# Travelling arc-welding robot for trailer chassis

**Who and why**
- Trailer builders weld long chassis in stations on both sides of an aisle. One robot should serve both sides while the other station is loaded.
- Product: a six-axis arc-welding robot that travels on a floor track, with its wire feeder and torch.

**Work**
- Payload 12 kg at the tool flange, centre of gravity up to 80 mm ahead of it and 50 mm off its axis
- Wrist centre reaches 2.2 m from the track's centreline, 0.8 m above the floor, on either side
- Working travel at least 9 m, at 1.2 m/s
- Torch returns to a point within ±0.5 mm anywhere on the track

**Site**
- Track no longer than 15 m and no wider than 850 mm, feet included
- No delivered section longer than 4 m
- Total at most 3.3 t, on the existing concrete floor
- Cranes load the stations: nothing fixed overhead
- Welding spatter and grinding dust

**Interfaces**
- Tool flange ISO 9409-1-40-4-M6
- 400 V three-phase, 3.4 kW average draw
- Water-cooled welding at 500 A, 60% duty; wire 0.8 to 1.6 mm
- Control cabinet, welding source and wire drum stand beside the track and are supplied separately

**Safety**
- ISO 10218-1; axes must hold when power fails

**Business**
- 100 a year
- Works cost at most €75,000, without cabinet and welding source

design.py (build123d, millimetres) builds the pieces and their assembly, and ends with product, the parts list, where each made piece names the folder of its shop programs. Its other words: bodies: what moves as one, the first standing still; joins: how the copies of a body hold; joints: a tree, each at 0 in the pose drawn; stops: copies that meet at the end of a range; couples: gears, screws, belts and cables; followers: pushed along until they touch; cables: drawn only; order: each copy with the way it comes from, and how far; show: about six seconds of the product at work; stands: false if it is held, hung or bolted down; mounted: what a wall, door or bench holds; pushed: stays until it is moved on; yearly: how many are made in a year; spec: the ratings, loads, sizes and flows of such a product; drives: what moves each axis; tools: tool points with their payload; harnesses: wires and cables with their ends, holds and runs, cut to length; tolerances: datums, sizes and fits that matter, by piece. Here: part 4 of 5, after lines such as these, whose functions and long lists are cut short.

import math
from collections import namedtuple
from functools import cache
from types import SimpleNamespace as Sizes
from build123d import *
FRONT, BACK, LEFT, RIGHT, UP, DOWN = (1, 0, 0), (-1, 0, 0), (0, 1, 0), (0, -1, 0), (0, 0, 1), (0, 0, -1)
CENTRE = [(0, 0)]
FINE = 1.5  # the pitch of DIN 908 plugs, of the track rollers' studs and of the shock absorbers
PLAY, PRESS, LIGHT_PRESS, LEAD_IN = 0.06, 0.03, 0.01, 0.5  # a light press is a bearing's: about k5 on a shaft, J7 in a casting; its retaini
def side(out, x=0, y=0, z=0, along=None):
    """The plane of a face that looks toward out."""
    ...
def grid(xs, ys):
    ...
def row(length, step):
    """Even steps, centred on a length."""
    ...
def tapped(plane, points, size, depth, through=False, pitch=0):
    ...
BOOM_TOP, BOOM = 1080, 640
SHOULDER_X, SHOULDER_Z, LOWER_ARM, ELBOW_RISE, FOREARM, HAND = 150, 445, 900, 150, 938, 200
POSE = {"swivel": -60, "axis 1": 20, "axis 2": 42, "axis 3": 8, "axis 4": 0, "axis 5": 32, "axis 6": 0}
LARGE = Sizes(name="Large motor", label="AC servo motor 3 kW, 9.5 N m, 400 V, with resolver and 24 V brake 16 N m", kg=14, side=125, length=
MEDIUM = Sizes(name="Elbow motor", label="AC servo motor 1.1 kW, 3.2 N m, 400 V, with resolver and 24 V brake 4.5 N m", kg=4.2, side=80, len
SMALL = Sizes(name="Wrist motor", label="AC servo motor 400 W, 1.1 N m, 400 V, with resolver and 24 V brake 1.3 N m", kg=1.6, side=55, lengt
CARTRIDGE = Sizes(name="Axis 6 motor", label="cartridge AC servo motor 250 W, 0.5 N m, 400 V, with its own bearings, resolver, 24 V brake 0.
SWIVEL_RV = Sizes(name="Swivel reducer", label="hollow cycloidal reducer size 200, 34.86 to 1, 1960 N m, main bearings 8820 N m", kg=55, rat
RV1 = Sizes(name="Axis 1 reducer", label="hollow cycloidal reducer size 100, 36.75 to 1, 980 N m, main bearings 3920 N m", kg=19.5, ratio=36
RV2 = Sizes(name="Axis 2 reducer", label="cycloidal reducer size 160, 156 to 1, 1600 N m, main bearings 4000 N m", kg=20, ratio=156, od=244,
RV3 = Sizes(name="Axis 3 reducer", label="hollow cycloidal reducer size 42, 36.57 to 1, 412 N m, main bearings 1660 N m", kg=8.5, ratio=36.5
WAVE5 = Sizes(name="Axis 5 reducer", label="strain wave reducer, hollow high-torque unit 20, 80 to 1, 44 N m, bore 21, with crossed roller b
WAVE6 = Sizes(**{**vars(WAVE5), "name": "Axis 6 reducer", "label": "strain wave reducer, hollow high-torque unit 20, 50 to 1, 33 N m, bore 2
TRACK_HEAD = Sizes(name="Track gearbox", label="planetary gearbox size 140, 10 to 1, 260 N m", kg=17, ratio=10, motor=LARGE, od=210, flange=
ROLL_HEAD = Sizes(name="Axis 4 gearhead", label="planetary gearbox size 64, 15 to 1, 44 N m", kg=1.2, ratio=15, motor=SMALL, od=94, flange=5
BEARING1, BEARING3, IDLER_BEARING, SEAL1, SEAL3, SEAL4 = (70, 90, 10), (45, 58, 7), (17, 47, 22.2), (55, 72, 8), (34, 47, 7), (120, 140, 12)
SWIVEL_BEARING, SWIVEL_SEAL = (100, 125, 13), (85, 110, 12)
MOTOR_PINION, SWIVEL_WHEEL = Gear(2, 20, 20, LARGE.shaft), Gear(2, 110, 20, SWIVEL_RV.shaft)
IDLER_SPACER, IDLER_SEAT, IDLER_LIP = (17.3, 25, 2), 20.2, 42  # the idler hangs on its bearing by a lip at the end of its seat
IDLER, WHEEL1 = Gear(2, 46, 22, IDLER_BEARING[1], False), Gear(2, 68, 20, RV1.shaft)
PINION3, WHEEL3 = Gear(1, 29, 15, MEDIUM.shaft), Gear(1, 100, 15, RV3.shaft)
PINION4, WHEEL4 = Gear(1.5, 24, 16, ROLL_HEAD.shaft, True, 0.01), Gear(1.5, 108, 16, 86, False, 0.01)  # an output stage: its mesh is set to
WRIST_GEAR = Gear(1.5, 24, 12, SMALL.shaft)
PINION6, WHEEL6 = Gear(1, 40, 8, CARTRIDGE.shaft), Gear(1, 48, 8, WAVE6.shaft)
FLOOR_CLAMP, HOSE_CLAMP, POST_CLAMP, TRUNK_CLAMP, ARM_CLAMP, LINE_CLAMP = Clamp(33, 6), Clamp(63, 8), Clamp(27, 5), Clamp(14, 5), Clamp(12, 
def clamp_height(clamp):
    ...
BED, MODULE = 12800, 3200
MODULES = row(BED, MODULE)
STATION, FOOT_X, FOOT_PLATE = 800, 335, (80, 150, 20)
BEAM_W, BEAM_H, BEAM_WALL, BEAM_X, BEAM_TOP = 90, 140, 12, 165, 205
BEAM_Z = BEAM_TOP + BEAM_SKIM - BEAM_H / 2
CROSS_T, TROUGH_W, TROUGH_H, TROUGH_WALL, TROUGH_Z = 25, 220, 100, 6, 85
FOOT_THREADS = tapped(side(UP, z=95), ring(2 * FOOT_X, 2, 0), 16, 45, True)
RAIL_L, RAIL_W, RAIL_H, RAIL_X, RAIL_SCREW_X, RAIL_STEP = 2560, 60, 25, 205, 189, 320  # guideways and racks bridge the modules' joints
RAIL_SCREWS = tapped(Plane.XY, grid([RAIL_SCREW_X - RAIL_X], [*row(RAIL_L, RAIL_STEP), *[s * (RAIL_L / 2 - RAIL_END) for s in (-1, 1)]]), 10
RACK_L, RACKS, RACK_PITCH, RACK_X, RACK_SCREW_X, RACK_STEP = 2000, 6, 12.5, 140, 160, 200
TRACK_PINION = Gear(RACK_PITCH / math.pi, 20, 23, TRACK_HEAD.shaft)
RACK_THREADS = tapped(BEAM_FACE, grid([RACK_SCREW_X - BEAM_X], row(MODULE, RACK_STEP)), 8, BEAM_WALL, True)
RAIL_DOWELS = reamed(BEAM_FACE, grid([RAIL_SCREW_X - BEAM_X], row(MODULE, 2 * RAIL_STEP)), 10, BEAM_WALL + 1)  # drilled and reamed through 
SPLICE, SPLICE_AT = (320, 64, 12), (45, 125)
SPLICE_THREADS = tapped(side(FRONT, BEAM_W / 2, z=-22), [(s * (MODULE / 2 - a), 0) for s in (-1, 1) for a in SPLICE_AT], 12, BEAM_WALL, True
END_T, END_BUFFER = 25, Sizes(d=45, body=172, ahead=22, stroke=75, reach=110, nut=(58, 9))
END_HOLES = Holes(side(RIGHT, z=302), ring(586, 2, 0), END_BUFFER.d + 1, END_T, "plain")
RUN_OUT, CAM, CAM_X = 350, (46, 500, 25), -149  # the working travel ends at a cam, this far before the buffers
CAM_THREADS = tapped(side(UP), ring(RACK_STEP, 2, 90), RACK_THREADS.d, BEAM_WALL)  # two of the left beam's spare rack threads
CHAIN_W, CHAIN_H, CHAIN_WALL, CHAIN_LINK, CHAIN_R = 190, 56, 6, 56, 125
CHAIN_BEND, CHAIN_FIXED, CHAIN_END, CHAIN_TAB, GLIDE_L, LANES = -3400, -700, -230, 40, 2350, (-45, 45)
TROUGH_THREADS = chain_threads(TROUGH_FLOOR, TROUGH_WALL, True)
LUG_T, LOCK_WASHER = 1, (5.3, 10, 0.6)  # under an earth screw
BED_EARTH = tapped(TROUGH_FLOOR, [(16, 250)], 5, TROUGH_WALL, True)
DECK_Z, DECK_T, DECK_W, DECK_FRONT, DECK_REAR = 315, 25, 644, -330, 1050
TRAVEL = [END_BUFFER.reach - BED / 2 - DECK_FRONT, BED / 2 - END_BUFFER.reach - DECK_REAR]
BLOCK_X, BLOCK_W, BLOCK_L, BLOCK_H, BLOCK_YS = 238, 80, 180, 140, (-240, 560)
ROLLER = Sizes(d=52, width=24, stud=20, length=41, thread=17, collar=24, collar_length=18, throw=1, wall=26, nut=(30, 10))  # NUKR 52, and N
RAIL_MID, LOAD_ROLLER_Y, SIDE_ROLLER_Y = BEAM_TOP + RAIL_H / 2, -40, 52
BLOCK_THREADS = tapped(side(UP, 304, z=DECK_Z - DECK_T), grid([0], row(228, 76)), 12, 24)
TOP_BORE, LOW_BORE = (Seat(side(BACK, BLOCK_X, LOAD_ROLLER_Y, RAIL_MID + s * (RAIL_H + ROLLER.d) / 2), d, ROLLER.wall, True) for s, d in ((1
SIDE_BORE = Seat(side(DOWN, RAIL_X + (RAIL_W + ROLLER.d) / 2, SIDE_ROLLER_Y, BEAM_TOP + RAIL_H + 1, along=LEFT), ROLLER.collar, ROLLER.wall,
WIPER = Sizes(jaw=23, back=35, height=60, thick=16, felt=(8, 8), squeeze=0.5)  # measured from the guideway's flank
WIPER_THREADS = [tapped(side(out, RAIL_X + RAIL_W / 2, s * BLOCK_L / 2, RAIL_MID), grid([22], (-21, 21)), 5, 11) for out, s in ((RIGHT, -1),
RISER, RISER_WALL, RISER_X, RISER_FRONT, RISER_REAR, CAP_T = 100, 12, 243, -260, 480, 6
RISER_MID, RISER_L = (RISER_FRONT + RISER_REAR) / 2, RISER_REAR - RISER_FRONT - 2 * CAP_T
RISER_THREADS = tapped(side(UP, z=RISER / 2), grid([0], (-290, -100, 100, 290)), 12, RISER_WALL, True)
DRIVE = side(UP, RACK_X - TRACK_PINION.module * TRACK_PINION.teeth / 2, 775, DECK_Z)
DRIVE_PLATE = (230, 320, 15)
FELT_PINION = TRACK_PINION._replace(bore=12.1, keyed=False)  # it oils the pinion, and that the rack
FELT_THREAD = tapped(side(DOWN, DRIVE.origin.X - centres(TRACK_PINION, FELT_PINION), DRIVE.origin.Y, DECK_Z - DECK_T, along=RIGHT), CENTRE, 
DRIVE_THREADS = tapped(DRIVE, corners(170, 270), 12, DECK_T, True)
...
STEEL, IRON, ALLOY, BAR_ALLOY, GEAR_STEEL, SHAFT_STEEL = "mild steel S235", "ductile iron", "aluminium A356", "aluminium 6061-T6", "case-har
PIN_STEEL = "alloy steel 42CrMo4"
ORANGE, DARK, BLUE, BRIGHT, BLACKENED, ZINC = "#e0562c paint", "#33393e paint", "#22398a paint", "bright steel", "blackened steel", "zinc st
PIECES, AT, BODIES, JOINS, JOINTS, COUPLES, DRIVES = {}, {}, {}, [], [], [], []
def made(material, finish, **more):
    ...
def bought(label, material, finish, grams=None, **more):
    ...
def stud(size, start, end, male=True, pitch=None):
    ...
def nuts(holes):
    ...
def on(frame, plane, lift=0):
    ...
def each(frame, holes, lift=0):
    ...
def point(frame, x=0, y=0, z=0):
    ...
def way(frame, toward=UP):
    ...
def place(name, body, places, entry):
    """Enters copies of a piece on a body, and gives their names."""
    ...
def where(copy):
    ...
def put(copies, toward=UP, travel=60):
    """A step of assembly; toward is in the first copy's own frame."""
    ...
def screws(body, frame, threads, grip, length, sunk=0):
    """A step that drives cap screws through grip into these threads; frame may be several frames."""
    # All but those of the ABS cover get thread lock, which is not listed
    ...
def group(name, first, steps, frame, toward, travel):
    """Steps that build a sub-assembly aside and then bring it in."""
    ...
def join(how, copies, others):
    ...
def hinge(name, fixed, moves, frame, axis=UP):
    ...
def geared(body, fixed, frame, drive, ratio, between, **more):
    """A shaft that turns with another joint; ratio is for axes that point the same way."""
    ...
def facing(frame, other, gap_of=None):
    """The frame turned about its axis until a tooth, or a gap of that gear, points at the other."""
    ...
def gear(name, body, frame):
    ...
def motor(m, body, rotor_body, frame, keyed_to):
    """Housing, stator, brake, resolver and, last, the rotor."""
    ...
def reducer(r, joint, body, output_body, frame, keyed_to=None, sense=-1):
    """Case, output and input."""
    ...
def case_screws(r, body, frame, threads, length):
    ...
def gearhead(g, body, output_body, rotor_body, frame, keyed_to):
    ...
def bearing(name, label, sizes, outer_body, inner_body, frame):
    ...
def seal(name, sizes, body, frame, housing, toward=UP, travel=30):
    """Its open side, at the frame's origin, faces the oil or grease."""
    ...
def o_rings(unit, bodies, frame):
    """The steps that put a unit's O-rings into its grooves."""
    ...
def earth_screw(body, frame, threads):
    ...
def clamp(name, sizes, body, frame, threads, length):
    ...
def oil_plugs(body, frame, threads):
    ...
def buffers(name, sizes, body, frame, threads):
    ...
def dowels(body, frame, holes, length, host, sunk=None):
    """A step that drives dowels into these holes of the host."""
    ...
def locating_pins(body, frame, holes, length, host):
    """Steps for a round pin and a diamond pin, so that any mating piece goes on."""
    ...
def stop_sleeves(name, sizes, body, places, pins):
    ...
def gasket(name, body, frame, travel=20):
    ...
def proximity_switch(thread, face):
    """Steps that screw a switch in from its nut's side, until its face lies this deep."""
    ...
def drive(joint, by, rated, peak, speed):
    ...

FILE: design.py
def build_bed():
    steps = []
    for number, middle in enumerate(MODULES, 1):
        stations = [Pos(0, middle + y) for y in row(MODULE, STATION)]
        sides = [Pos(0, middle) * Rot(0, 0, a) for a in (0, 180)]
        beams = place("Bed beam", "bed", [s * Pos(BEAM_X, 0, BEAM_Z) for s in sides], made(STEEL, BLUE))
        members = place("Cross member", "bed", stations, made(STEEL, BLUE))
        trough = place("Chain trough", "bed", Pos(0, middle, TROUGH_Z) * Rot(0, 0, 90), made(STEEL, "#8d9194 paint"))
        join("weld", beams + trough, members)
        feet = [s * Pos(*p) for s in stations for p in FOOT_THREADS.points]
        module = [put(beams), put(trough, UP, 140)]
        if middle in (MODULES[0], MODULES[-1]):
            end = sides[middle == MODULES[0]] * Pos(0, MODULE / 2)
            end_plate = place("End plate", "bed", end, made(STEEL, BLUE))
            join("weld", end_plate, beams)
            absorber = bought("hydraulic shock absorber M45 x 1.5, stroke 75, 1130 J a stroke, for 550 kg at 1.6 m/s", "steel", BLACKENED, 1600, threads=[stud(END_BUFFER.d, END_BUFFER.ahead, END_BUFFER.ahead - END_BUFFER.body, pitch=FINE)])
            locking_ring = bought("locking ring M45 x 1.5", "steel", BLACKENED, threads=[stud(END_BUFFER.d, 0, END_BUFFER.nut[1], False, FINE)])
            module += [put(end_plate, LEFT), put(place("End buffer", "bed", each(end, END_HOLES), absorber), UP, 160),
                       *[put(place("Buffer ring", "bed", each(end, END_HOLES, lift), locking_ring), toward, 130) for lift, toward in ((0, UP), (-END_T - END_BUFFER.nut[1], DOWN))]]
        module += [put(place("Levelling foot", "bed", feet, bought("anchor-down levelling foot M16, 40 kN", "steel", BLACKENED, threads=[stud(16, 40, 116)])), DOWN, 80),
                   put(place("Foot nut", "bed", [p for s in stations for p in each(s, FOOT_THREADS)], {"bought": "ISO4032 M16"}), UP, 25)]
        steps += group(f"bed module {number}", members, module, WORLD, UP, 400)
    for y in [middle + MODULE / 2 for middle in MODULES[:-1]]:
        for turn_by in (0, 180):
            at = Pos(0, y) * Rot(0, 0, turn_by) * Pos(BEAM_X, 0, BEAM_Z) * Pos(SPLICE_THREADS.plane.origin)
            bolts = tapped(side(FRONT), [(s * a, 0) for s in (-1, 1) for a in SPLICE_AT], 12, BEAM_WALL)
            steps += [put(place("Splice plate", "bed", at, made(STEEL, BLUE)), FRONT), screws("bed", at, bolts, SPLICE[2], 25)]
    rails = place("Guideway", "bed", [Rot(0, 0, a) * Pos(RAIL_X, y, BEAM_TOP) for a in (0, 180) for y in row(BED, RAIL_L)], bought("flat guideway for track rollers, hardened and ground, 60 wide, 2.56 m", "steel C45", BRIGHT))
    racks = place("Rack", "bed", [Pos(RACK_X, (BED - RACKS * RACK_L) / 2 + y, BEAM_TOP) for y in row(RACKS * RACK_L, RACK_L)], bought(RACK_SET, "steel C45", BLACKENED))
    cams = [Pos(-RACK_SCREW_X, TRACK_SWITCH.plane.origin.Y + end + s * (RUN_OUT - CAM[1] / 2), BEAM_TOP) for s, end in zip((1, -1), TRAVEL)]
    return steps + [*[put([copy]) for copy in rails], screws("bed", AT["Guideway"], RAIL_SCREWS, 14, 25),
                    *[dowels("bed", at, RAIL_DOWELS, 32, [f"Bed beam-{k}"]) for k, at in enumerate(AT["Bed beam"], 1)],
                    *[put([copy]) for copy in racks], screws("bed", AT["Rack"], tapped(Plane.XY, grid([RACK_SCREW_X - RACK_X], row(RACK_L, RACK_STEP)), RACK_THREADS.d, BEAM_WALL), 14, 25),
                    put(place("Limit cam", "bed", cams, made(STEEL, BLACKENED))), screws("bed", cams, CAM_THREADS, CAM[2], 35)]


RACK_SET = "rack and pinion set, pitch 12.5 (module 4), hardened and ground, 20 teeth"


def track_rollers(blocks, bore):
    """The top rollers are fixed; lower and side rollers are turned on their eccentrics until they bear, and locked by their nuts."""
    eccentric, r = bore.d == ROLLER.collar, ROLLER
    name, kind = ("Eccentric roller", "NUKRE 52, with eccentric collar") if eccentric else ("Track roller", "NUKR 52")
    places = [on(block, bore.plane) * Pos(r.throw * eccentric, 0, 0) for block in blocks]
    roller = bought(f"stud-type track roller {kind}, M20 x 1.5, greased and sealed, 29 kN", "bearing steel", BRIGHT, 460, threads=[stud(r.stud, r.thread - r.length, -r.length, pitch=FINE)])
    nut = bought("thin nut ISO 8675 M20 x 1.5", "steel", ZINC, threads=[stud(r.stud, 0, r.nut[1], False, FINE)])
    return [put(place(name, "carriage", places, roller), UP, 130), put(place("Roller nut", "carriage", [p * Pos(0, 0, -r.wall - r.nut[1]) for p in places], nut), DOWN, 60)]

def build_carriage():
    JOINTS.append({"name": "track", "type": "slide", "on": "bed", "moves": "carriage", "at": [0, 0, RAIL_MID], "axis": LEFT, "range": TRAVEL})
    deck = place("Carriage plate", "carriage", WORLD, made(STEEL, DARK))
    risers = place("Riser", "carriage", [Pos(s * RISER_X, RISER_MID, DECK_Z + RISER / 2) for s in (-1, 1)], made(STEEL, BLUE))
    join("weld", risers, deck)
    welding = [put(risers)]
    for turn_by in (0, 180):
        caps = place("Riser cap", "carriage", [r * Rot(0, 0, turn_by) * Pos(0, -RISER_L / 2) for r in AT["Riser"]], made(STEEL, BLUE))
        JOINS.extend([cap, riser, "weld"] for cap, riser in zip(caps, risers))
        welding.append(put(caps, RIGHT))
    label, felt_at = "felt lubricating pinion, pitch 12.5, 20 teeth, on a hollow axle M10", on(WORLD, FELT_THREAD.plane)
    felt = place("Felt axle", "carriage", felt_at, bought(label, "steel", ZINC, threads=[stud(10, 0, -13)]))
    felt += place("Felt pinion", "felt pinion", facing(felt_at * Pos(0, 0, FELT_Z), DRIVE.location, FELT_PINION), bought(label, "felt", "#d8d2c0 plastic"))
    steps = group("carriage", deck, [*welding, put(felt, UP, 20), *[step for t in UNDER_THREADS for step in clamp("Oil line clamp", ARM_CLAMP, "carriage", WORLD, t, 30)]], WORLD, UP, 300)
    for turn_by in (0, 180):
        blocks = [Pos(0, y) * Rot(0, 0, turn_by) for y in BLOCK_YS]
        rollers = [step for bore in (SIDE_BORE, TOP_BORE, LOW_BORE) for step in track_rollers(blocks, bore)]
        steps += group(f"roller blocks {'left' if turn_by else 'right'}", place("Roller block", "carriage", blocks, made(STEEL, BLACKENED)), rollers, blocks[0], FRONT, 140)
        steps.append(screws("carriage", blocks, BLOCK_THREADS, DECK_T, 45))
        for block, threads in zip(blocks, WIPER_THREADS[::-1] if turn_by else WIPER_THREADS):
            label, at = "oiling felt wiper with scraper for a flat guideway 25 thick", on(block, threads.plane)
            wiper = place("Wiper case", "carriage", at, bought(label, "brass", BLACKENED)) + place("Wiper felt", "carriage", at, bought(label, "felt", "#d8d2c0 plastic"))
            steps += [put(wiper, FRONT, 40), screws("carriage", block, threads, WIPER.thick, 25)]
    at = on(WORLD, GEARBOX_THREADS.plane)
    gearbox = gearhead(TRACK_HEAD, "carriage", "track pinion", "track rotor", at, at)
    pinion = place("Track pinion", "track pinion", at * Pos(0, 0, TRACK_HEAD.key - TRACK_HEAD.reach - TRACK_PINION.width), bought(RACK_SET, "alloy steel", BRIGHT))
    servo = motor(LARGE, "carriage", "track rotor", at * Pos(0, 0, TRACK_HEAD.length), at)
    join("press", pinion, gearbox[1:2])
    geared("track pinion", "carriage", at, "track", -360 / (RACK_PITCH * TRACK_PINION.teeth), [pinion[0], "Rack-4"], unit=True)
    geared("track rotor", "carriage", at, "track pinion", TRACK_HEAD.ratio, [gearbox[2], gearbox[1]], unit=True)
    geared("felt pinion", "carriage", felt_at, "track pinion", -TRACK_PINION.teeth / FELT_PINION.teeth, felt[1:] + pinion)
    drive("track", servo, 1900, 5700, 1600)
    steps += group("track drive", place("Drive plate", "carriage", WORLD, made(STEEL, DARK)),
                   [put(gearbox, UP, 140), screws("carriage", WORLD, GEARBOX_THREADS, TRACK_HEAD.flange, 25), put(pinion, DOWN), put(servo), screws("carriage", at, gearhead_threads(TRACK_HEAD), LARGE.flange, 25, LARGE.length)], WORLD, UP, 250)
    steps.append(screws("carriage", WORLD, DRIVE_THREADS, DRIVE_PLATE[2], 35))
    steps += [step for t in LINE_THREADS for step in clamp("Line clamp", LINE_CLAMP, "carriage", WORLD, t, 20)]
    steps += proximity_switch(TRACK_SWITCH, DECK_Z - BEAM_TOP - CAM[2] - SWITCH.gap)  # it ends the travel both ways, and the front cam's edge is the track's home
    label = "ready-harnessed covered energy chain 190 x 56, bend radius 125, with its cables and hoses, end brackets and glide bars in two lengths"
    chain = place("Chain lower run", "bed", WORLD, bought(label, "PA6-GF30", "#8f8a86 plastic", 9500)) + place("Chain upper run", "carriage", WORLD, bought(label, "PA6-GF30", "#8f8a86 plastic", 14000))
    for run, body, frame, threads, lengths in zip(chain, ("bed", "carriage"), (where("Chain trough-2"), WORLD), (TROUGH_THREADS, CHAIN_THREADS), ((12, 50), (16, 55))):
        steps += [{"put": [run], "in_place": "threaded"}, screws(body, frame, threads[0], CHAIN_WALL, lengths[0]), *[step for t in threads[1:] for step in clamp("Floor cable clamp", FLOOR_CLAMP, body, frame, t, lengths[1])]]
    bars = place("Glide bars", "bed", on(where("Chain trough-3"), TROUGH_THREADS[0].plane), bought(label, "PA6-GF30", "#8f8a86 plastic", 2500))
    steps += [put(bars, UP, 150), screws("bed", where("Chain trough-3"), TROUGH_THREADS[0], CHAIN_WALL, 12)]
    return steps + earth_screw("bed", where("Chain trough-2"), BED_EARTH) + earth_screw("carriage", WORLD, DECK_EARTH)


def build_pedestal():
    hinge("swivel", "carriage", "boom", BOOM_AT)
    dark, middle = made(STEEL, DARK), (COLUMN_FRONT + COLUMN_REAR) / 2
    sole = place("Pedestal sole", "carriage", WORLD, dark)
    sides = place("Pedestal side", "carriage", [Pos(x, middle, (COLUMN_Z0 + COLUMN_Z1) / 2) for x in (COLUMN_W / 2 - COLUMN_WALL, -COLUMN_W / 2)], dark)
    ends = place("Pedestal front", "carriage", WORLD, dark) + place("Pedestal back", "carriage", WORLD, dark)
    crown = place("Pedestal crown", "carriage", WORLD, dark)
    gussets = place("Pedestal gusset", "carriage", [Pos(0, y, COLUMN_Z0) * Rot(0, 0, a) * Pos(COLUMN_W / 2, 0) for a in (0, 180) for y in GUSSET_YS], dark)
    join("weld", sides + ends + gussets, sole)
    join("weld", ends + crown, sides)
    join("weld", ends, crown)
    join("weld", gussets[:2], sides[:1])
    join("weld", gussets[2:], sides[1:])
    wheel_at = Pos(0, 0, SWIVEL_GEAR_Z)
    pinion_at = facing(Pos(0, SWIVEL_MOTOR_Y) * wheel_at, wheel_at, MOTOR_PINION)
    wheel_at = facing(wheel_at, pinion_at)
    unit = reducer(SWIVEL_RV, "swivel", "carriage", "boom", on(Rot(0, 0, POSE["swivel"] - 90), CROWN), wheel_at)
    wheel, pinion = gear("Swivel wheel", "swivel input", wheel_at), gear("Motor pinion", "swivel rotor", pinion_at)
    servo = motor(LARGE, "carriage", "swivel rotor", on(WORLD, SWIVEL_MOTOR_PLANE), pinion_at)
    case = place("Swivel gear case", "carriage", WORLD, made(ALLOY, DARK))
    low = bearing("Swivel input bearing", "ball bearing 6820,", SWIVEL_BEARING, "carriage", "swivel input", Pos(0, 0, CASE_FLOOR_Z - SWIVEL_BEARING[2]))
    for a, b in ((wheel + low[1:], unit[2:]), (low[:1], case), (pinion, servo[-1:])):
        join("press", a, b)
    geared("swivel rotor", "carriage", pinion_at, "swivel input", -SWIVEL_WHEEL.teeth / MOTOR_PINION.teeth, pinion + wheel)
    drive("swivel", servo, 1200, 3600, 90)
    pins = stop_pins("carriage", WORLD, SWIVEL_STOP_SEATS, crown)
    steps = group("pedestal", sole, [put(sides), put(ends, UP, 400), put(gussets), put(crown), pins, stop_sleeves("Swivel stop sleeve", SWIVEL_SLEEVE, "carriage", [where(pin) * Pos(0, 0, 8) for pin in pins["put"]], pins["put"]),
                                     *proximity_switch(SWIVEL_SWITCH, BOOM_TOP - ROOT_DEEP - SWITCH.gap - COLUMN_Z1),
                                     *group("swivel reducer", unit, [*o_rings(SWIVEL_RV, ("carriage", "boom"), where(unit[0])), put(wheel, DOWN)], WORLD, UP, 100), case_screws(SWIVEL_RV, "carriage", WORLD, CROWN_THREADS, 50),
                                     *group("swivel gear case", case, [put(low), oil_plugs("carriage", WORLD, CASE_PLUGS), seal("Swivel seal", SWIVEL_SEAL, "carriage", on(WORLD, CASE_FACE, -SWIVEL_SEAL[2]), case)], WORLD, DOWN, 400),
                                     screws("carriage", WORLD, CASE_THREADS, CASE_FLANGE, 35),
                                     *group("swivel motor", servo, [*o_rings(LARGE, ["carriage"], where(servo[0])), put(pinion)], WORLD, DOWN, 400), screws("carriage", WORLD, SWIVEL_MOTOR_THREADS, LARGE.flange, 25, LARGE.length)], WORLD, UP, 200)
    door, rear_door = (place(name, "carriage", on(WORLD, plane), made(STEEL, "#454d52 paint")) for name, plane in (("Pedestal door", DOOR_PLANE), ("Rear door", REAR_DOOR_PLANE)))
    COVERS.extend([put(door), screws("carriage", WORLD, DOOR_THREADS, DOOR[2], 12), put(rear_door), screws("carriage", WORLD, REAR_DOOR_THREADS, REAR_DOOR[2], 12)])
    for name, holes, panel in (("Hole plug", BUNG_HOLES, ends[:1]), ("Door plug", DOOR_BUNG_HOLES, door)):
        bungs = place(name, "carriage", each(WORLD, holes), bought(f"snap-in hole plug 22, for a wall of {holes.depth}", "LDPE", "#9a9da0 plastic"))
        join("snap", bungs, panel)
        COVERS.append(put(bungs, UP, 20))
    rating = place("Rating plate", "carriage", on(WORLD, RATING_PLANE), bought("blank self-adhesive rating plate 140 x 45", "aluminium", "#7d8286 paint"))
    join("glue", rating, door)
    COVERS.extend([put(rating, UP, 20), put(place("Drive hood", "carriage", WORLD, dark), UP, 460), screws("carriage", WORLD, HOOD_THREADS, HOOD_T, 12),
                   put(place("Lubricator", "carriage", each(WORLD, OILER_THREAD), bought("automatic lubricator, 400 cm3, with distributor", "PA6", "#d9d4cc plastic", 1100, threads=[stud(12, 0, -18)])))])
    return steps + [screws("carriage", AT["Riser"], RISER_THREADS, SOLE_T, 35)]


COVERS = []  # steps that wait until the harnesses are in


def build_boom():
    dark, blue = made(STEEL, DARK), made(STEEL, BLUE)
    top, hub, spine, root, tip, belly = (place(name, "boom", BOOM_AT, dark) for name in ("Boom top", "Boom hub", "Boom spine", "Root skirt", "Tip skirt", "Boom belly"))
    rib, flange = place("Boom rib", "boom", BOOM_AT * Pos(RIB_X, 0, 0), dark), place("Hub ring", "boom", BOOM_AT * Pos(0, 0, HUB_Z), dark)
    tube = place("Swivel cable tube", "boom", on(BOOM_AT, side(DOWN, z=HUB_Z + HUB_RING_T)), made(STEEL, BLACKENED))
    join("weld", hub + spine + root + tip + rib, top)
    join("weld", flange + spine, hub)
    join("weld", spine, rib)
    join("weld", root + rib, tip)
    join("weld", flange + spine + rib + root + tip, belly)
    join("press", tube, flange)
    steps = group("boom", top, [put(hub + rib, DOWN), put(spine, DOWN, 140), put(flange, DOWN), put(root, DOWN), put(tip, DOWN, 140), put(belly, DOWN, 120), put(tube, DOWN, 350)], WORLD, UP, 300)
    foot, post, web = place("Post foot", "boom", BOOM_AT, blue), place("Hose post", "boom", BOOM_AT, blue), place("Post web", "boom", BOOM_AT, blue)
    join("weld", post + web, foot)
    join("weld", web, post)
    steps += [screws("boom", where("Swivel reducer output-1"), output_threads(SWIVEL_RV), HUB_RING_T - HUB_SPIGOT, 50),
              *group("post", foot, [put(post), put(web, FRONT, 120)], WORLD, UP, 100), screws("boom", BOOM_AT, POST_THREADS, POST_FOOT_T, 30)]
    for threads in POST_CLAMP_THREADS:
        steps += clamp("Post clamp", POST_CLAMP, "boom", BOOM_AT, threads, 45)
    return steps


def build_dress_pack():
    label = "hose support whip: glass-fibre rod 14 x 900 on a coil spring, with foot and two clamp-on eyes, the upper with a pull-out clip"
    whip = place("Whip foot", "boom", BOOM_AT, bought(label, "steel", BLACKENED))
    whip += place("Whip rod", "boom", BOOM_AT, bought(label, "FR4", "#5a5650 plastic"))
    for name, k in zip(("Whip clamp", "Whip tip clamp"), WHIP_RINGS):
        whip += place(name, "boom", BOOM_AT * whip_frames()[k], bought(label, "PA6", "black plastic"))
    join("press", whip[1:2], whip[:1])  # the spring's last coils grip the ferrule
    join("clamp", whip[2:], whip[1:2])
    steps = [*clamp("Hose clamp", HOSE_CLAMP, "boom", BOOM_AT, HOSE_CLAMP_THREADS[0], 90), put(whip, FRONT), screws("boom", BOOM_AT, HOSE_CLAMP_THREADS[1], clamp_height(HOSE_CLAMP), 90)]
    steps += clamp("Floor cable clamp", FLOOR_CLAMP, "boom", BOOM_AT, FORK_THREADS, 55)
    cleaner_at = on(BOOM_AT, CLEANER_PLANE)
    cleaner = place("Torch cleaner", "boom", cleaner_at, bought("torch cleaning station with nozzle clamp and reamer, 24 V 0.2 A, 6 bar", "aluminium", "aluminium", 3200, threads=nuts(CLEANER_THREADS)))
    return steps + [put(place("Cleaner stand", "boom", BOOM_AT, made(STEEL, "#6b6c6e paint"))), screws("boom", BOOM_AT, STAND_THREADS, POST_T, 25), put(cleaner, UP, 20), screws("boom", cleaner_at, CLEANER_THREADS, POST_T, 16),
                    *clamp("Harness clamp", TRUNK_CLAMP, "boom", BOOM_AT, STAND_CLAMP_THREADS, 30)]


def board(name, cover_at, threads, board_at):
    """Steps that stand a board on the inside of a cover."""
    entry = bought("hexagon standoff M3 x 6, male and female", "brass", "nickel", threads=[stud(3, 0, -3), stud(3, STANDOFF, 1, False)])
    return [put(place("Standoff", "boom", each(cover_at, threads), entry), UP, 10), put(place(name, "boom", board_at, made("FR4", "green plastic")), way(board_at.inverse() * on(cover_at, threads.plane)), 25),
            screws("boom", cover_at, threads, STANDOFF + BOARD_T, 5)]


def stop_pins(body, frame, seats, host):
    copies = place("Stop pin", body, [on(frame, seat.plane) for seat in seats], made(PIN_STEEL, ZINC))
    join("press", copies, host)
    return put(copies, UP, STOP_SHANK_L + 5)


def build_stop_slider():
    at = on(BASE_AT, STOP_PLANE)
    JOINTS.append({"name": "stop slider", "type": "slide", "on": "boom", "moves": "stop slider", "at": point(at, SLIDER_X, 0, SLIDER_T / 2), "axis": way(at, LEFT), "range": [-SLIDER_STROKE, SLIDER_STROKE]})
    slider = place("Stop slider", "stop slider", at, made(SHAFT_STEEL, ORANGE))
    peg = place("Stop peg", "stop slider", each(at, PEG_HOLE, LEAD_IN - SLIDER_T), {"bought": f"ISO2338 {PEG_HOLE.d}x{PEG_L}"})
    join("press", peg, slider)
    entry = bought("shoulder screw ISO 7379, shoulder 12, thread M10, 12.9", "alloy steel", BLACKENED, threads=[stud(SLIDER_THREADS.d, 0, -16)])
    return [*group("slider", slider, [put(peg), stop_sleeves("Peg sleeve", PEG_SLEEVE, "stop slider", each(at, PEG_HOLE), peg)], at, UP, 40), put(place("Shoulder screw", "boom", each(BASE_AT, SLIDER_THREADS), entry), UP, 40)]


def build_shoulder():
    """Axes 1 to 3 run in oil; the gears of the swivel and of axes 4 to 6 are greased."""
    hinge("axis 1", "boom", "swing frame", FRAME_AT)
    hinge("axis 2", "swing frame", "lower arm", ARM_AT, LEFT)
    body, level = "swing frame", FRAME_AT * Pos(0, 0, GEAR1_Z)
    idler_at = facing(level * Pos(*IDLER_XY), level, IDLER)
    wheel_at, pinion_at = facing(level, idler_at), facing(level * Pos(*MOTOR1_XY), idler_at)
    base, frame = place("Base", "boom", BASE_AT, made(IRON, ORANGE)), place("Swing frame", body, FRAME_AT, made(IRON, ORANGE))
    tube = place("Axis 1 cable tube", "boom", BASE_AT * Pos(0, 0, BASE_DECK + 2), made(STEEL, BLACKENED))
    unit1 = reducer(RV1, "axis 1", body, "boom", on(FRAME_AT, RV1_PLANE), wheel_at, 1)
    AT["Axis 1 reducer output"] = [on(BASE_AT, RV1_PLANE)]
    unit2 = reducer(RV2, "axis 2", body, "lower arm", on(FRAME_AT, RV2_PLANE))
    AT["Axis 2 reducer output"] = [on(ARM_AT, across(RV2_PLANE.origin.Y))]
    wheel, idler, pinion = gear("Axis 1 wheel", "axis 1 input", wheel_at), gear("Idler gear", "idler", idler_at), gear("Motor pinion", "axis 1 rotor", pinion_at)
    top = bearing("Axis 1 input bearing", "ball bearing 6814,", BEARING1, body, "axis 1 input", level * Pos(0, 0, 24))
    low = IDLER_SEAT - IDLER_BEARING[2]
    balls = bearing("Idler bearing", "double-row angular contact ball bearing 3303,", IDLER_BEARING, "idler", body, idler_at * Pos(0, 0, low))
    spacers = place("Idler spacer", body, [idler_at * Pos(0, 0, z) for z in (low - IDLER_SPACER[2], low + IDLER_BEARING[2])], made(STEEL, BLACKENED))
    pin = place("Idler pin", body, FRAME_AT * Pos(*IDLER_XY, IDLER_PIN_Z), made(SHAFT_STEEL, BRIGHT))
    servo1, servo2 = motor(LARGE, body, "axis 1 rotor", on(FRAME_AT, MOTOR1_PLANE), pinion_at), motor(LARGE, body, "axis 2 input", on(FRAME_AT, MOTOR2_PLANE), where(unit2[2]))
    for a, b in ((tube, base), (wheel, unit1[2:]), (top[:1], frame), (top[1:], unit1[2:]), (balls[:1], idler), (pin, frame), (pinion, servo1[-1:])):
        join("press", a, b)
    geared("idler", body, idler_at, "axis 1 input", -WHEEL1.teeth / IDLER.teeth, idler + wheel)
    geared("axis 1 rotor", body, pinion_at, "idler", -IDLER.teeth / MOTOR_PINION.teeth, pinion + idler)
    drive("axis 1", servo1, 800, 2000, 175)
    drive("axis 2", servo2, 1250, 3400, 175)
    inward = Vector(point(level)) - Vector(point(idler_at))
    bench = [seal("Axis 1 seal", SEAL1, body, on(FRAME_AT, side(UP, z=FRAME_TOP - SEAL1[2])), frame, DOWN, 140), put(top, DOWN, 130), {"group": "idler", "steps": [{"put": idler}, put(balls, DOWN), put(spacers[:1], DOWN), put(spacers[1:])]}, {"put": ["@idler"], "path": [list(inward), [0, 0, -130]]}, put(pin, UP, 70),
             *group("reducer 1", unit1, [*o_rings(RV1, (body, "boom"), where(unit1[0])), put(wheel)], FRAME_AT, DOWN, 130), case_screws(RV1, body, FRAME_AT, RV1_THREADS, 40),
             stop_pins(body, FRAME_AT, [STOP_PIN_SEAT], frame),
             *group("base", base, [put(tube, DOWN, 300), oil_plugs("boom", BASE_AT, DRAIN_PLUG), *build_stop_slider()], BASE_AT, DOWN, 200), screws("boom", where(unit1[1]), output_threads(RV1), 21, 40)]
    floor_seal = gasket("Floor gasket", "boom", BOOM_AT * Pos(BOOM, 0, 0))
    join("glue", floor_seal["put"], ["Boom top-1"])  # self-adhesive
    return [*locating_pins("boom", BOOM_AT, BOOM_DOWELS, 28, ["Boom top-1"]), floor_seal, *group("base and swing frame", frame, bench, WORLD, UP, 100),
            *[put([copy], UP, 110) for copy in place("Washer M16", "boom", each(BOOM_AT, FOOT_BOLT_THREADS, FOOT_SEAT), {"bought": "ISO7089 M16"}) + screws("boom", BOOM_AT, FOOT_BOLT_THREADS, FOOT_SEAT + 3, 50)["put"]],
            *clamp("Harness clamp", TRUNK_CLAMP, body, FRAME_AT, TRUNK_CLAMP_THREADS, 35), *clamp("Arm clamp", ARM_CLAMP, body, FRAME_AT, LUG_CLAMP_THREADS, 30),
            *group("reducer 2", unit2, o_rings(RV2, [body], where(unit2[0])), FRAME_AT, RIGHT, 60), case_screws(RV2, body, FRAME_AT, RV2_THREADS, 40), *[buffers("Axis 2 buffer", BUFFER, body, FRAME_AT, t) for t in BUFFER2_THREADS],
            *[oil_plugs(body, FRAME_AT, t) for t in FRAME_PLUGS],
            *group("motor 1", servo1, [*o_rings(LARGE, [body], where(servo1[0])), put(pinion, DOWN)], FRAME_AT, UP, 70), screws(body, FRAME_AT, MOTOR1_THREADS, LARGE.flange, 25, LARGE.length),
            *group("motor 2", servo2, o_rings(LARGE, [body], where(servo2[0])), FRAME_AT, LEFT, 220), screws(body, FRAME_AT, MOTOR2_THREADS, LARGE.flange, 25, LARGE.length)]


def build_base_electrics():
    panel_at, hatch_at, lid_at = (on(BASE_AT, plane, FOAM_SQUEEZED) for plane in (PANEL_PLANE, HATCH_PLANE, LID_PLANE))
    power_at, signal_at = on(panel_at, SOCKET_THREADS.plane), on(panel_at, SIGNAL_THREADS.plane)
    power = place("Power socket", "boom", power_at, bought("heavy-duty socket, size 16 B, 32 poles, 16 A, 500 V, bulkhead housing", "aluminium", DARK, 190))
    signal = place("Signal socket", "boom", signal_at, bought("M23 flange socket, 12 poles", "brass", "nickel", 60))
    plugs = place("Power plug", "boom", power_at, bought("heavy-duty hood plug, size 16 B, 32 poles, 16 A, 500 V", "aluminium", DARK, 320)) + place("Signal plug", "boom", signal_at, bought("M23 plug, 12 poles", "brass", "nickel", 110))
    join("press", plugs[:1], power)  # pushed on and locked by a lever
    join("press", plugs[1:], signal)  # pushed on and locked by its ring nut
    panel = [put(power + signal, UP, 20), screws("boom", panel_at, SOCKET_THREADS, 4, 8), screws("boom", panel_at, SIGNAL_THREADS, 3, 6),
             *board("Brake release board", panel_at, BRAKE_BOARD_THREADS, panel_at * Pos(*BRAKE_BOARD_AT, -STANDOFF - BOARD_T)),
             gasket("Button gasket", "boom", on(panel_at, BUTTON_THREADS.plane)), put(place("Button cover", "boom", on(panel_at, BUTTON_THREADS.plane, FOAM_SQUEEZED), made(STEEL, DARK)), UP, 20),
             screws("boom", panel_at, BUTTON_THREADS, BUTTON_COVER[2] + FOAM_SQUEEZED, 10)]
    gaskets = [gasket(name, "boom", on(BASE_AT, plane)) for name, plane in (("Connector gasket", PANEL_PLANE), ("Board gasket", HATCH_PLANE), ("Lid gasket", LID_PLANE))]
    COVERS.extend([put(place("Plug guard", "boom", BOOM_AT, made(STEEL, "#1c1e20 paint")), UP, 170), screws("boom", BOOM_AT, GUARD_THREADS, HOOD_T, 12)])
    hatch = board("Measurement board", hatch_at, SMB_THREADS, on(hatch_at, SMB_THREADS.plane, STANDOFF))
    return [*earth_screw("boom", BASE_AT, BASE_EARTH), *gaskets, *group("connector plate", place("Connector plate", "boom", panel_at, made(STEEL, DARK)), panel, panel_at, UP, 60), screws("boom", BASE_AT, PANEL_THREADS, PANEL[2] + FOAM_SQUEEZED, 12),
            *group("measurement unit", place("Board cover", "boom", hatch_at, made(STEEL, ORANGE)), hatch, hatch_at, UP, 60), screws("boom", BASE_AT, HATCH_THREADS, HATCH[2] + FOAM_SQUEEZED, 12),
            put(place("Bay lid", "boom", lid_at, made(STEEL, DARK)), UP, 20), screws("boom", BASE_AT, LID_THREADS, LID[2] + FOAM_SQUEEZED, 12), put(plugs, UP, 30)]


def grommet(name, bore, body, frame, cover_copy):
    copies = place(name, body, frame, bought(f"split strain relief grommet, bore {bore}", "rubber NBR", "black rubber"))
    join("snap", copies, cover_copy)
    return put(copies, UP, 20)

def build_lower_arm():
    body = "lower arm"
    covers = [on(ARM_AT, t.plane) for t in ARM_COVER_THREADS]
    shoulder, elbow = place("Shoulder cover", body, covers[0], made(STEEL, ORANGE)), place("Elbow cover", body, covers[1], made(STEEL, ORANGE))
    COVERS.extend([put(elbow, UP, 20), screws(body, ARM_AT, ARM_COVER_THREADS[1], ARM_COVER_T, 10)])
    return [put(place("Lower arm", body, ARM_AT, made(IRON, ORANGE)), RIGHT, 100), screws(body, where("Axis 2 reducer output-1"), output_threads(RV2), 20, 40),
            put(shoulder, UP, 20), screws(body, ARM_AT, ARM_COVER_THREADS[0], ARM_COVER_T, 10), grommet("Harness grommet", ARM_CLAMP.bore, body, covers[0] * Pos(0, 0, ARM_COVER_T), shoulder),
            put(place("Damper", body, on(ARM_AT, DAMPER_THREADS.plane), bought("polyurethane damper block with steel base", "TPU", "#3f8fd6 plastic")), UP, 20), screws(body, ARM_AT, DAMPER_THREADS, 5, 12)]


def build_elbow():
    hinge("axis 3", "lower arm", "elbow", ELBOW_AT, LEFT)
    hinge("axis 4", "elbow", "forearm", FOREARM_AT, FRONT)
    body, axis4 = "elbow", on(FOREARM_AT, side(FRONT))
    house = place("Elbow housing", body, ELBOW_AT, made(ALLOY, ORANGE))
    level = on(ELBOW_AT, RV3_PLANE, -RV3.gear - WHEEL3.width)
    pinion3_at = facing(level * Pos(*MOTOR3_XZ), level, PINION3)
    wheel3_at = facing(level, pinion3_at)
    unit = reducer(RV3, "axis 3", body, "lower arm", on(ELBOW_AT, RV3_PLANE), wheel3_at, 1)
    AT["Axis 3 reducer output"] = [on(ARM_AT * Pos(0, 0, LOWER_ARM), RV3_PLANE)]
    wheel3, pinion3 = gear("Axis 3 wheel", "axis 3 input", wheel3_at), gear("Axis 3 pinion", "axis 3 rotor", pinion3_at)
    servo3 = motor(MEDIUM, body, "axis 3 rotor", on(ELBOW_AT, MOTOR3_PLANE), pinion3_at)
    top = bearing("Axis 3 input bearing", "ball bearing 6809,", BEARING3, body, "axis 3 input", on(ELBOW_AT, RV3_PLANE, -RV3.end))
    tube = place("Axis 3 cable tube", "lower arm", on(ARM_AT, side(LEFT, *ELBOW_FACE.origin)), made(STEEL, BLACKENED))
    wheel4_at = axis4 * Pos(0, 0, GEAR4_X)
    pinion4_at, head_at = facing(on(ELBOW_AT, ROLL_HEAD_PLANE, GEAR4_X - HOUSE_FRONT), wheel4_at, PINION4), on(ELBOW_AT, ROLL_HEAD_PLANE, ROLL_HEAD.flange) * Rot(0, 0, MOTOR4_WAY) * Rot(180, 0, 0)
    head = gearhead(ROLL_HEAD, body, "axis 4 pinion", "axis 4 rotor", head_at, pinion4_at)
    servo4 = motor(SMALL, body, "axis 4 rotor", head_at * Pos(0, 0, ROLL_HEAD.length), head_at)
    wheel4, pinion4 = gear("Axis 4 wheel", "forearm", wheel4_at), gear("Axis 4 pinion", "axis 4 pinion", pinion4_at)
    shaft = place("Roll shaft", "forearm", axis4, made(SHAFT_STEEL, BRIGHT, threads=[stud(80, ROLL_END, 91, pitch=2)]))
    rear, front = (bearing("Roll bearing", "angular contact ball bearing 71916, 34 kN,", ROLL_BEARING, body, "forearm", axis4 * Pos(0, 0, x)) for x in (ROLL_HUB_X, ROLL_FRONT - ROLL_BEARING[2]))
    spacer = place("Bearing spacer", body, axis4 * Pos(0, 0, ROLL_HUB_X + ROLL_BEARING[2]), made(BAR_ALLOY, "aluminium"))
    nut = place("Lock nut", "forearm", axis4 * Pos(0, 0, ROLL_HUB_X - ROLL_NUT[2]), bought("precision lock nut M80 x 2, face driven", "steel", BLACKENED, threads=[stud(80, 0, ROLL_NUT[2], False, 2)]))
    label = "polyurethane damper 44 x 36, cast on a steel sleeve"
    dampers = [place("Damper sleeve", body, at, bought(label, "steel", ZINC)) + place("Elbow damper", body, at, bought(label, "TPU", "#3f8fd6 plastic")) for at in each(ELBOW_AT, STOP3_THREADS)]
    nose = place("Gear cover", body, ELBOW_AT, made(ALLOY, ORANGE))
    for a, b in ((tube, ["Lower arm-1"]), (wheel3, unit[2:]), (top[:1], house), (top[1:], unit[2:]), (pinion3, servo3[-1:]), (pinion4, head[1:2]), (rear[:1] + front[:1], house), (rear[1:] + front[1:], shaft)):
        join("press", a, b)
    geared("axis 3 rotor", body, pinion3_at, "axis 3 input", -WHEEL3.teeth / PINION3.teeth, pinion3 + wheel3)
    geared("axis 4 pinion", body, pinion4_at, "axis 4", -WHEEL4.teeth / PINION4.teeth, pinion4 + wheel4)
    geared("axis 4 rotor", body, pinion4_at, "axis 4 pinion", ROLL_HEAD.ratio, [head[2], head[1]], unit=True)
    drive("axis 3", servo3, 340, 900, 175)
    drive("axis 4", servo4, 60, 150, 360)
    bench = [put(top, UP, 100), *group("reducer 3", unit, [*o_rings(RV3, (body, "lower arm"), where(unit[0])), put(wheel3, DOWN)], ELBOW_AT, RIGHT, 100), case_screws(RV3, body, ELBOW_AT, RV3_THREADS, 30),
             seal("Axis 3 seal", SEAL3, body, on(ELBOW_AT, side(LEFT, y=-10)), house), oil_plugs(body, ELBOW_AT, HOUSE_PLUGS[0]), *[put(pair) for pair in dampers], screws(body, ELBOW_AT, STOP3_THREADS, 22, 40),
             put(rear, UP, 130), put(spacer, UP, 120), put(front, UP, 60), put(place("Bearing retainer", body, on(ELBOW_AT, NOSE, ROLL_FRONT - HOUSE_FRONT), made(STEEL, BLACKENED))), screws(body, ELBOW_AT, RETAINER_THREADS, ROLL_FRONT - HOUSE_FRONT + RETAINER[2], 12),
             *group("motor 4", head, [put(servo4, UP, 30), screws(body, head_at, gearhead_threads(ROLL_HEAD), SMALL.flange, 16, SMALL.length), put(pinion4)], ELBOW_AT, FRONT, 240),
             screws(body, ELBOW_AT, ROLL_HEAD_THREADS, ROLL_HEAD.flange, 12),
             put(place("Mesh screw", body, each(ELBOW_AT, MESH_SCREW, 25 - MESH_SCREW.depth), {"bought": "ISO4026 M6x25", "finish": BLACKENED}), UP, 30)]  # set with the bare roll shaft and its wheel tried in
    spindle = [put(wheel4, DOWN, 140), *group("gear cover", nose, [seal("Axis 4 seal", SEAL4, body, on(ELBOW_AT, NOSE, NOSE_END - HOUSE_FRONT - SEAL4[2]), nose), dowels(body, ELBOW_AT, STOP4_HOLE, 24, nose)], ELBOW_AT, FRONT, 70),
               put(place("Forearm", "forearm", FOREARM_AT, made(ALLOY, ORANGE)), FRONT), screws("forearm", FOREARM_AT, ROLL_THREADS, FORE_ROOT - GEAR4_X - 7, 45)]
    return [put(tube, DOWN, 270), *group("elbow", house, bench, ELBOW_AT, LEFT, 170), screws("lower arm", where(unit[1]), output_threads(RV3), 18, 35), grommet("Elbow grommet", 11, body, on(ELBOW_AT, BUSH_PLANE), house),
            *group("motor 3", servo3, [*o_rings(MEDIUM, [body], where(servo3[0])), put(pinion3)], ELBOW_AT, LEFT, 150), screws(body, ELBOW_AT, MOTOR3_THREADS, MEDIUM.flange, 20, MEDIUM.length),
            *group("forearm", shaft, spindle, FOREARM_AT, FRONT, 160), put(nut, DOWN, 200), screws(body, ELBOW_AT, NOSE_THREADS, 30, 40, 17)]


def build_wrist():
    hinge("axis 5", "forearm", "hand", WRIST_AT, LEFT)
    hinge("axis 6", "hand", "flange", HAND_AT, FRONT)
    body, lay_y = "forearm", LAY_PLANE.origin.Y
    house = place("Wrist housing", body, WRIST_AT, made(ALLOY, ORANGE))
    unit5 = reducer(WAVE5, "axis 5", body, "hand", on(WRIST_AT, WAVE5_PLANE))
    AT["Axis 5 reducer output"] = [on(HAND_AT, WAVE5_PLANE)]
    motor_axis = on(WRIST_AT, side(FRONT, 0, MOTOR5_PLANE.origin.Y))
    lay_at = facing(on(WRIST_AT, side(FRONT, 0, lay_y)), motor_axis, WRIST_GEAR)
    lay = place("Lay shaft", "lay shaft", lay_at, made(SHAFT_STEEL, BRIGHT))
    keys = place("Parallel key", "lay shaft", [on(lay_at, side(FRONT, LAY_KEY_FLOOR, z=z, along=UP)) for z in LAY_KEY_ZS], bought("parallel key DIN 6885 A 3 x 3 x 10", "steel", BRIGHT))
    driven, driver = (gear("Wrist gear", b, f * Pos(0, 0, WRIST_BACK + 4)) for b, f in (("lay shaft", lay_at), ("axis 5 rotor", motor_axis)))
    rear, front = (bearing("Lay bearing", "ball bearing 6901,", LAY_BEARING, body, "lay shaft", lay_at * Pos(0, 0, x)) for x in LAY_BEARING_XS)
    pinion = place("Bevel pinion", "lay shaft", lay_at * Rot(180, 0, 0), bought("mitre gear module 1.5, 24 teeth, hardened and lapped, bore 10", "alloy steel", BRIGHT))
    wheel = place("Bevel wheel", "axis 5 input", on(WRIST_AT, across(lay_y)), bought("mitre gear module 1.5, 24 teeth, hardened and lapped, hollow spigot", "alloy steel", BRIGHT))
    servo5 = motor(SMALL, body, "axis 5 rotor", on(WRIST_AT, MOTOR5_PLANE, WRIST_PLATE_T), motor_axis)
    geared("lay shaft", body, where(pinion[0]), "axis 5 input", -1, pinion + wheel)
    geared("axis 5 rotor", body, motor_axis, "lay shaft", -1, driver + driven)
    drive("axis 5", servo5, 44, 96, 360)
    axis6, tool_at = on(HAND_AT, side(FRONT)), on(FLANGE_AT, WAVE6_PLANE, WAVE6.height)
    hand = place("Tilt housing", "hand", HAND_AT, made(ALLOY, ORANGE))
    tube = place("Axis 5 cable tube", "hand", on(HAND_AT, side(LEFT, y=HAND_HUB_Y[1] - 2 - TUBE5[2][1])), made(BAR_ALLOY, "aluminium"))
    level = axis6 * Pos(0, 0, HAND_END - WAVE6.end)
    pinion6_at = facing(level * Pos(MOTOR6_Y, 0), level, PINION6)
    wheel6_at = facing(level, pinion6_at)
    unit6 = reducer(WAVE6, "axis 6", "hand", "flange", on(HAND_AT, WAVE6_PLANE), wheel6_at)
    wheel6, pinion6 = gear("Axis 6 wheel", "axis 6 input", wheel6_at), gear("Axis 6 pinion", "axis 6 rotor", pinion6_at)
    servo6 = motor(CARTRIDGE, "hand", "axis 6 rotor", on(HAND_AT, MOTOR6_THREADS.plane, -CARTRIDGE.collar[0]), pinion6_at)
    for a, b in ((driven + pinion + rear[1:] + front[1:], lay), (rear[:1] + front[:1], house), (wheel, unit5[2:]), (driver, servo5[-1:]), (wheel6, unit6[2:]), (pinion6, servo6[-1:])):
        join("press", a, b)
    geared("axis 6 rotor", "hand", pinion6_at, "axis 6 input", -WHEEL6.teeth / PINION6.teeth, pinion6 + wheel6)
    drive("axis 6", servo6, 22, 56, 500)
    label, union_at = "insulated end piece of a through-arm MIG torch hose, 500 A, water-cooled", on(HAND_AT, UNION_THREADS.plane)
    hose_end = place("Conductor sleeve", "hand", union_at, bought(label, "PA6-GF30", "black plastic")) + place("Torch conductor", "hand", union_at, bought(label, "copper", "copper"))
    closing = place("Wrist plate", body, FOREARM_AT, made(STEEL, BLACKENED))
    stop = dowels(body, WRIST_AT, STOP5_HOLE, 32, house)
    wrist = [*group("lay shaft", lay, [put(rear, DOWN, 30), put(front, UP, 40), put(keys, UP, 10)], WRIST_AT, BACK, 120),
             put(place("Lay retainer", body, on(WRIST_AT, LAY_THREADS.plane), made(STEEL, BLACKENED)), UP, 30), screws(body, WRIST_AT, LAY_THREADS, LAY_RETAINER[2], 8, LAY_ROOM), put(driven, DOWN, 20),
             {"put": pinion, "path": [[19 * v for v in way(WRIST_AT, FRONT)], [60 * v for v in way(WRIST_AT, LEFT)]]},
             *group("reducer 5", unit5, [put(wheel, DOWN, 30)], WRIST_AT, RIGHT, 80), case_screws(WAVE5, body, WRIST_AT, WAVE5_THREADS, 16),
             stop, stop_sleeves("Wrist stop sleeve", STOP5_SLEEVE, body, each(WRIST_AT, STOP5_HOLE), stop["put"]),
             put(closing, BACK, 20), grommet("Lead grommet", LEAD_GROMMET[0], body, on(WRIST_AT, LEAD_WAY.plane, WRIST_PLATE_T), closing),
             *group("motor 5", servo5, [put(driver, UP, 20)], WRIST_AT, BACK, 30), screws(body, WRIST_AT, MOTOR5_THREADS, SMALL.flange + WRIST_PLATE_T, 16, SMALL.length)]
    tilt = [put(tube, UP, 10), *group("motor 6", servo6, [put(pinion6, UP, 20)], HAND_AT, BACK, 90), screws("hand", HAND_AT, MOTOR6_THREADS, CARTRIDGE.collar[1], 12),
            *group("reducer 6", unit6, [put(wheel6, DOWN, 20)], HAND_AT, FRONT, 50),
            put(place("Hand cap", "hand", on(HAND_AT, WAVE6_PLANE), made(BAR_ALLOY, ORANGE)), UP, 30), screws("hand", HAND_AT, WAVE6_THREADS, 13, 20),
            put(place("Tool flange", "flange", tool_at, made(SHAFT_STEEL, BLACKENED)), UP, 30), screws("flange", where(unit6[1]), output_threads(WAVE6), TOOL_Z - 12, 16),
            put(hose_end, UP, 280), screws("hand", HAND_AT, UNION_THREADS, 5, 12)]
    COVERS.extend([put(place("Wrist cover", body, on(WRIST_AT, WRIST_FACE), made(BAR_ALLOY, ORANGE)), UP, 20), screws(body, WRIST_AT, WRIST_COVER_THREADS, 4, 12),
                   put(place("Motor gasket", "elbow", ELBOW_AT, made("foam", "black rubber")), LEFT, 80),
                   put(place("Motor cover", "elbow", ELBOW_AT * Pos(0, FOAM_SQUEEZED), made("ABS", ORANGE.replace("paint", "plastic"))), LEFT, 80), screws("elbow", ELBOW_AT, SIDE_THREADS, SIDE_COVER_WALL + FOAM_SQUEEZED, 12)])
    return [*locating_pins(body, FOREARM_AT, FORE_DOWELS, 20, ["Forearm-1"]), *group("wrist", house, wrist, WRIST_AT, FRONT, 170), screws(body, FOREARM_AT, WRIST_THREADS, WRIST_GRIP + WRIST_PLATE_T, 40),
            *group("hand", hand, tilt, HAND_AT, RIGHT, 80), screws("hand", where(unit5[1]), output_threads(WAVE5), 9, 16)]


INSULATOR_AT = on(FLANGE_AT, side(FRONT, HAND))
NECK_AT = INSULATOR_AT * Pos(0, 0, INSULATOR_T + MOUNT_L) * Rot(0, 0, 30)


def build_welding_gear():
    body = "elbow"
    rear = place("Rear cover", body, on(ELBOW_AT, REAR_PLANE), made(STEEL, ORANGE))
    shelf = place("Feeder shelf", body, ELBOW_AT, made(STEEL, DARK))
    cheeks = place("Feeder cheek", body, [ELBOW_AT * Pos(0, y) for y in (HOUSE_Y + BRACKET_T, -HOUSE_Y)], made(STEEL, DARK))
    join("weld", cheeks, shelf)
    label = "robot wire feeder, four rolls, 0.8 to 1.6 wire, 60 V 1.2 A, 500 A, with gas valve"
    feeder = place("Feeder motor", body, ELBOW_AT, bought(label, "aluminium", "#8e9094 paint", 2600, threads=nuts(FEEDER_THREADS) + nuts(FEED_THREADS)))
    feeder += place("Feeder case", body, ELBOW_AT, bought(label, "PA6-GF30", "black plastic", 2100)) + place("Feeder lid", body, ELBOW_AT, bought(label, "PC", "#c9c7bf plastic", 450))
    feeder += place("Feed rolls", body, on(ELBOW_AT, FEED_THREADS.plane, FEED_FLOOR - FEEDER_WAIST), bought(label, "steel", BRIGHT, 1100))
    join("snap", feeder[2:3], feeder[1:2])
    COVERS.append(put(feeder[2:3]))
    mount_at = INSULATOR_AT * Pos(0, 0, INSULATOR_T)
    dowel = place("Dowel pin", "flange", each(where("Tool flange-1"), TOOL_PIN, -TOOL_PIN.depth), {"bought": "ISO2338 6x16"})
    label = "torch collision mount with switch, neck clamp and an insulated endless rotary coupling for 500 A, gas and coolant"
    mount = [copy for name, material, finish, grams in (("Collision mount", "aluminium", "black plastic", 650), ("Mount liner", "PBT-GF30", "black plastic", 60), ("Torch coupling", "brass", "brass", 370))
             for copy in place(name, "flange", mount_at, bought(label, material, finish, grams))]
    label = "MIG robot torch neck, 22 degrees, 500 A, water-cooled, with insulated outer tube, tip and nozzle"
    torch = place("Torch neck", "flange", NECK_AT, bought(label, "brass", "nickel", 480, threads=nuts(tapped(neck_end(), CENTRE, 8, 13))))
    torch += place("Gas nozzle", "flange", on(NECK_AT, neck_end()), bought(label, "copper", "copper", 80)) + place("Contact tip", "flange", on(NECK_AT, neck_end()), bought(label, "copper", "copper", 35, threads=[stud(8, 0, -10)]))
    join("press", dowel, ["Tool flange-1"])
    join("press", torch[1:2], torch[:1])  # a push-on nozzle
    join("clamp", torch[:1], mount[1:2])
    return [put(rear, UP, 20), screws(body, ELBOW_AT, REAR_THREADS, REAR[2], 10), grommet("Torch hose grommet", TORCH_HOSE_D, body, on(ELBOW_AT, side(BACK, HOUSE_BACK - REAR[2], 0, HOSE_Z)), rear),
            *group("feeder", shelf, [put(cheeks[:1], LEFT), put(cheeks[1:], RIGHT), put(feeder[:1], UP, 220), screws(body, ELBOW_AT, FEEDER_THREADS, FEEDER_SHELF_T, 20),
                                     put(feeder[1:2], UP, 120), put(feeder[3:], UP, 70), screws(body, ELBOW_AT, FEED_THREADS, FEED_FLOOR - FEEDER_WAIST + 4, 55, 60)], ELBOW_AT, BACK, 280),
            *[screws(body, ELBOW_AT, t, BRACKET_T, 16) for t in BRACKET_THREADS], *clamp("Hose clamp", HOSE_CLAMP, body, ELBOW_AT, FEEDER_CLAMP_THREADS, 90),
            put(dowel, UP, 20), put(place("Insulating flange", "flange", INSULATOR_AT, made("phenolic laminate", "black plastic")), UP, 100),
            put(place("Washer M6", "flange", each(where("Tool flange-1"), TOOL_THREADS, INSULATOR_GRIP), {"bought": "ISO7089 M6"}), UP, 12), screws("flange", where("Tool flange-1"), TOOL_THREADS, INSULATOR_GRIP + 1.6, 16),
            put(mount, UP, 80), screws("flange", INSULATOR_AT, MOUNT_THREADS, 8, 20), put(torch, UP, 40)]


ORDER = [*build_bed(), *build_carriage(), *build_pedestal(), *build_boom(), *build_shoulder(), *build_lower_arm(), *build_elbow(), *build_wrist(), *build_base_electrics(), *build_dress_pack(), *build_welding_gear(), *COVERS]


# ============================================================ wiring
# Rails, all from the cabinet, which is left out; the contactors of its two stop channels, in series, cut the drives and the brakes' supply LIFT:
#   400 V three-phase from eight servo drives: track, swivel, axes 1 and 2 at 6 A (16 A peak), axis 3 at 2.5 A (7.5), axes 4 to 6 at 1 A (3)
#   LIFT, 24 V 3 A: power socket, a diode for each brake on the brake release board, arm harness; the coils return to 0 V, so a stop or an earth fault applies them
#   +24VS, 24 V 3 A for the release buttons under their cover: live only while the cabinet's key stands at "release brakes", with the drives off
#   24 V 0.1 A for the measurement board, which excites and reads resolvers 1 to 6 and answers over RS-422 through the signal socket
#   track and swivel motors: a servo cable with the brake pair and a resolver cable each, straight to their drives, which home on the two proximity switches
#   protective earth: a core to each motor, and a wire and screw of their own for bed, carriage and base; the fuses of all rails are in the cabinet
#   welding set: 500 A at 60% duty (it returns through the work), 60 V 1.2 A for the feeder, 24 V for the gas valve
#   coolant: 1 litre a minute at 3 bar, out by its own hose, round the torch, and back along the copper rope in the current hose
#   torch hose: wire, gas, coolant and the collision switch's cores go through the conductor's four bores to the rotary coupling in the mount
def lead(frame, *points):
    return [point(frame, *p) for p in points]


def wire_end(copy, by, frame, **more):
    """An end at the frame's origin that leaves along its z."""
    return {"on": copy, "by": by, "at": point(frame), "out": way(frame), "row": list(Vector(way(frame)).cross(Vector(more.get("exit", way(frame, RIGHT))))), **more}


SMALL_PLUGS = ("M12 power 4", "M12 8")  # S-coded, 630 V, for the phases; A-coded for resolver and brake
LARGE_PLUGS = ("M23 6", "M23 12")  # power insert, 630 V 28 A, for phases and brake; signal insert for the resolver


def motor_ends(name, m, number, **more):
    housing = f"{m.name} housing-{number}"
    return {f"{name} {use}": wire_end(housing, by, on(where(housing), socket), keyed="numbered sleeves", **more)
            for use, by, socket in zip(("power", "resolver"), LARGE_PLUGS if m is LARGE else SMALL_PLUGS, motor_sockets(m))}


def held(copy, sizes, toward=RIGHT):
    return {"by": copy, "at": point(where(copy), z=clamp_height(sizes) / 2), "along": way(where(copy), toward)}


def gripped(copy, z=3):
    return {"by": copy, "at": point(where(copy), z=z), "along": way(where(copy))}


def passes(frame, at, along, **more):
    return {"at": point(frame, *at), "along": way(frame, along), **more}


def chain_end(run, lane, y, z):
    return {"on": f"Chain {run} run-1", "by": "lead", "at": [LANES[lane], y, z + clamp_height(FLOOR_CLAMP) / 2], "out": LEFT, "pitch": 0}


def leaving(cables, start):
    return [{**cable, "from": start, "to": end} for end, cable in cables]


AXIS_CABLES = {"power": {"kind": "orange servo cable for chains, 4 x 1.5 with brake pair, screened", "d": 10.5, "amps": 6},
               "resolver": {"kind": "resolver cable for chains, three screened pairs", "d": 6.5, "amps": 0.02},
               "switch": {"kind": "sensor cable for chains, 3 cores", "d": 4.5, "amps": 0.02}}
FLOOR_CABLES = [*[(f"{axis} {use}", cable) for axis in ("track", "swivel") for use, cable in AXIS_CABLES.items()], ("power", {"kind": "robot power cable for chains, 28 cores", "d": 19, "amps": 6}),
                ("signal", {"kind": "robot signal cable for chains, three screened pairs", "d": 9, "amps": 0.1})]
WELDING_CABLES = [("gas", {"kind": "black gas hose", "d": 8}), ("current", {"kind": "black water-cooled welding current hose", "d": 18}), ("water", {"kind": "blue coolant hose", "d": 8}),
                  ("control", {"kind": "feeder control cable for chains, 12 cores", "d": 10, "amps": 1.2}), ("cleaner", {"kind": "black control cable for chains with air tube, 5 cores", "d": 14, "amps": 0.2})]


def fixed_end(name, lane, cables):
    """The chain's leads at its fixed end; they go on to the cabinet and the welding set."""
    start = chain_end("lower", lane, CHAIN_FIXED, TROUGH_Z + TROUGH_WALL)
    return {"name": name, "after": "Power plug-1", "ends": {"chain": start, "away": {"by": "open", "at": list(Vector(start["at"]) + (0, 400, 0)), "out": RIGHT, "pitch": 0}},
            "holds": {"bed": held(f"Floor cable clamp-{1 + lane}", FLOOR_CLAMP)}, "runs": [["chain", 65, "bed"], {"via": ["bed", 335, "away"], "cover": "ties"}], "cables": leaving([("away", cable) for _, cable in cables], "chain")}


def earth_lug(number, out):
    at = where(f"Earth screw-{number}")
    return {"on": f"Earth screw-{number}", "by": "ring M5", "at": point(at, z=-LUG_T - LOCK_WASHER[2]), "out": out, "row": way(at)}


def earth_wire(name, start, length, end):
    return {"name": name, "after": "Earth screw-2", "ends": {"supply": start, "earth": end}, "runs": [["supply", length, "earth"]], "wires": [["PE", "supply.1", "earth.1", "6 mm2 green-yellow", 0]]}


def earth_wires():
    def away(x, z):
        return {"by": "open", "at": [x, CHAIN_FIXED + 400, TROUGH_Z + TROUGH_WALL + z], "out": RIGHT}

    fixed, moving = ({"on": f"Chain {run} run-1", "by": "lead", "at": [0, y, z + 14], "out": LEFT} for run, y, z in (("lower", CHAIN_FIXED, TROUGH_Z + TROUGH_WALL), ("upper", CHAIN_END, DECK_Z)))
    return [earth_wire("Bed earth", away(BED_EARTH.points[0][0], 6), 150, earth_lug(1, LEFT)), earth_wire("Chain earth", away(0, 6), 402, fixed), earth_wire("Carriage earth", moving, 110, earth_lug(2, RIGHT))]
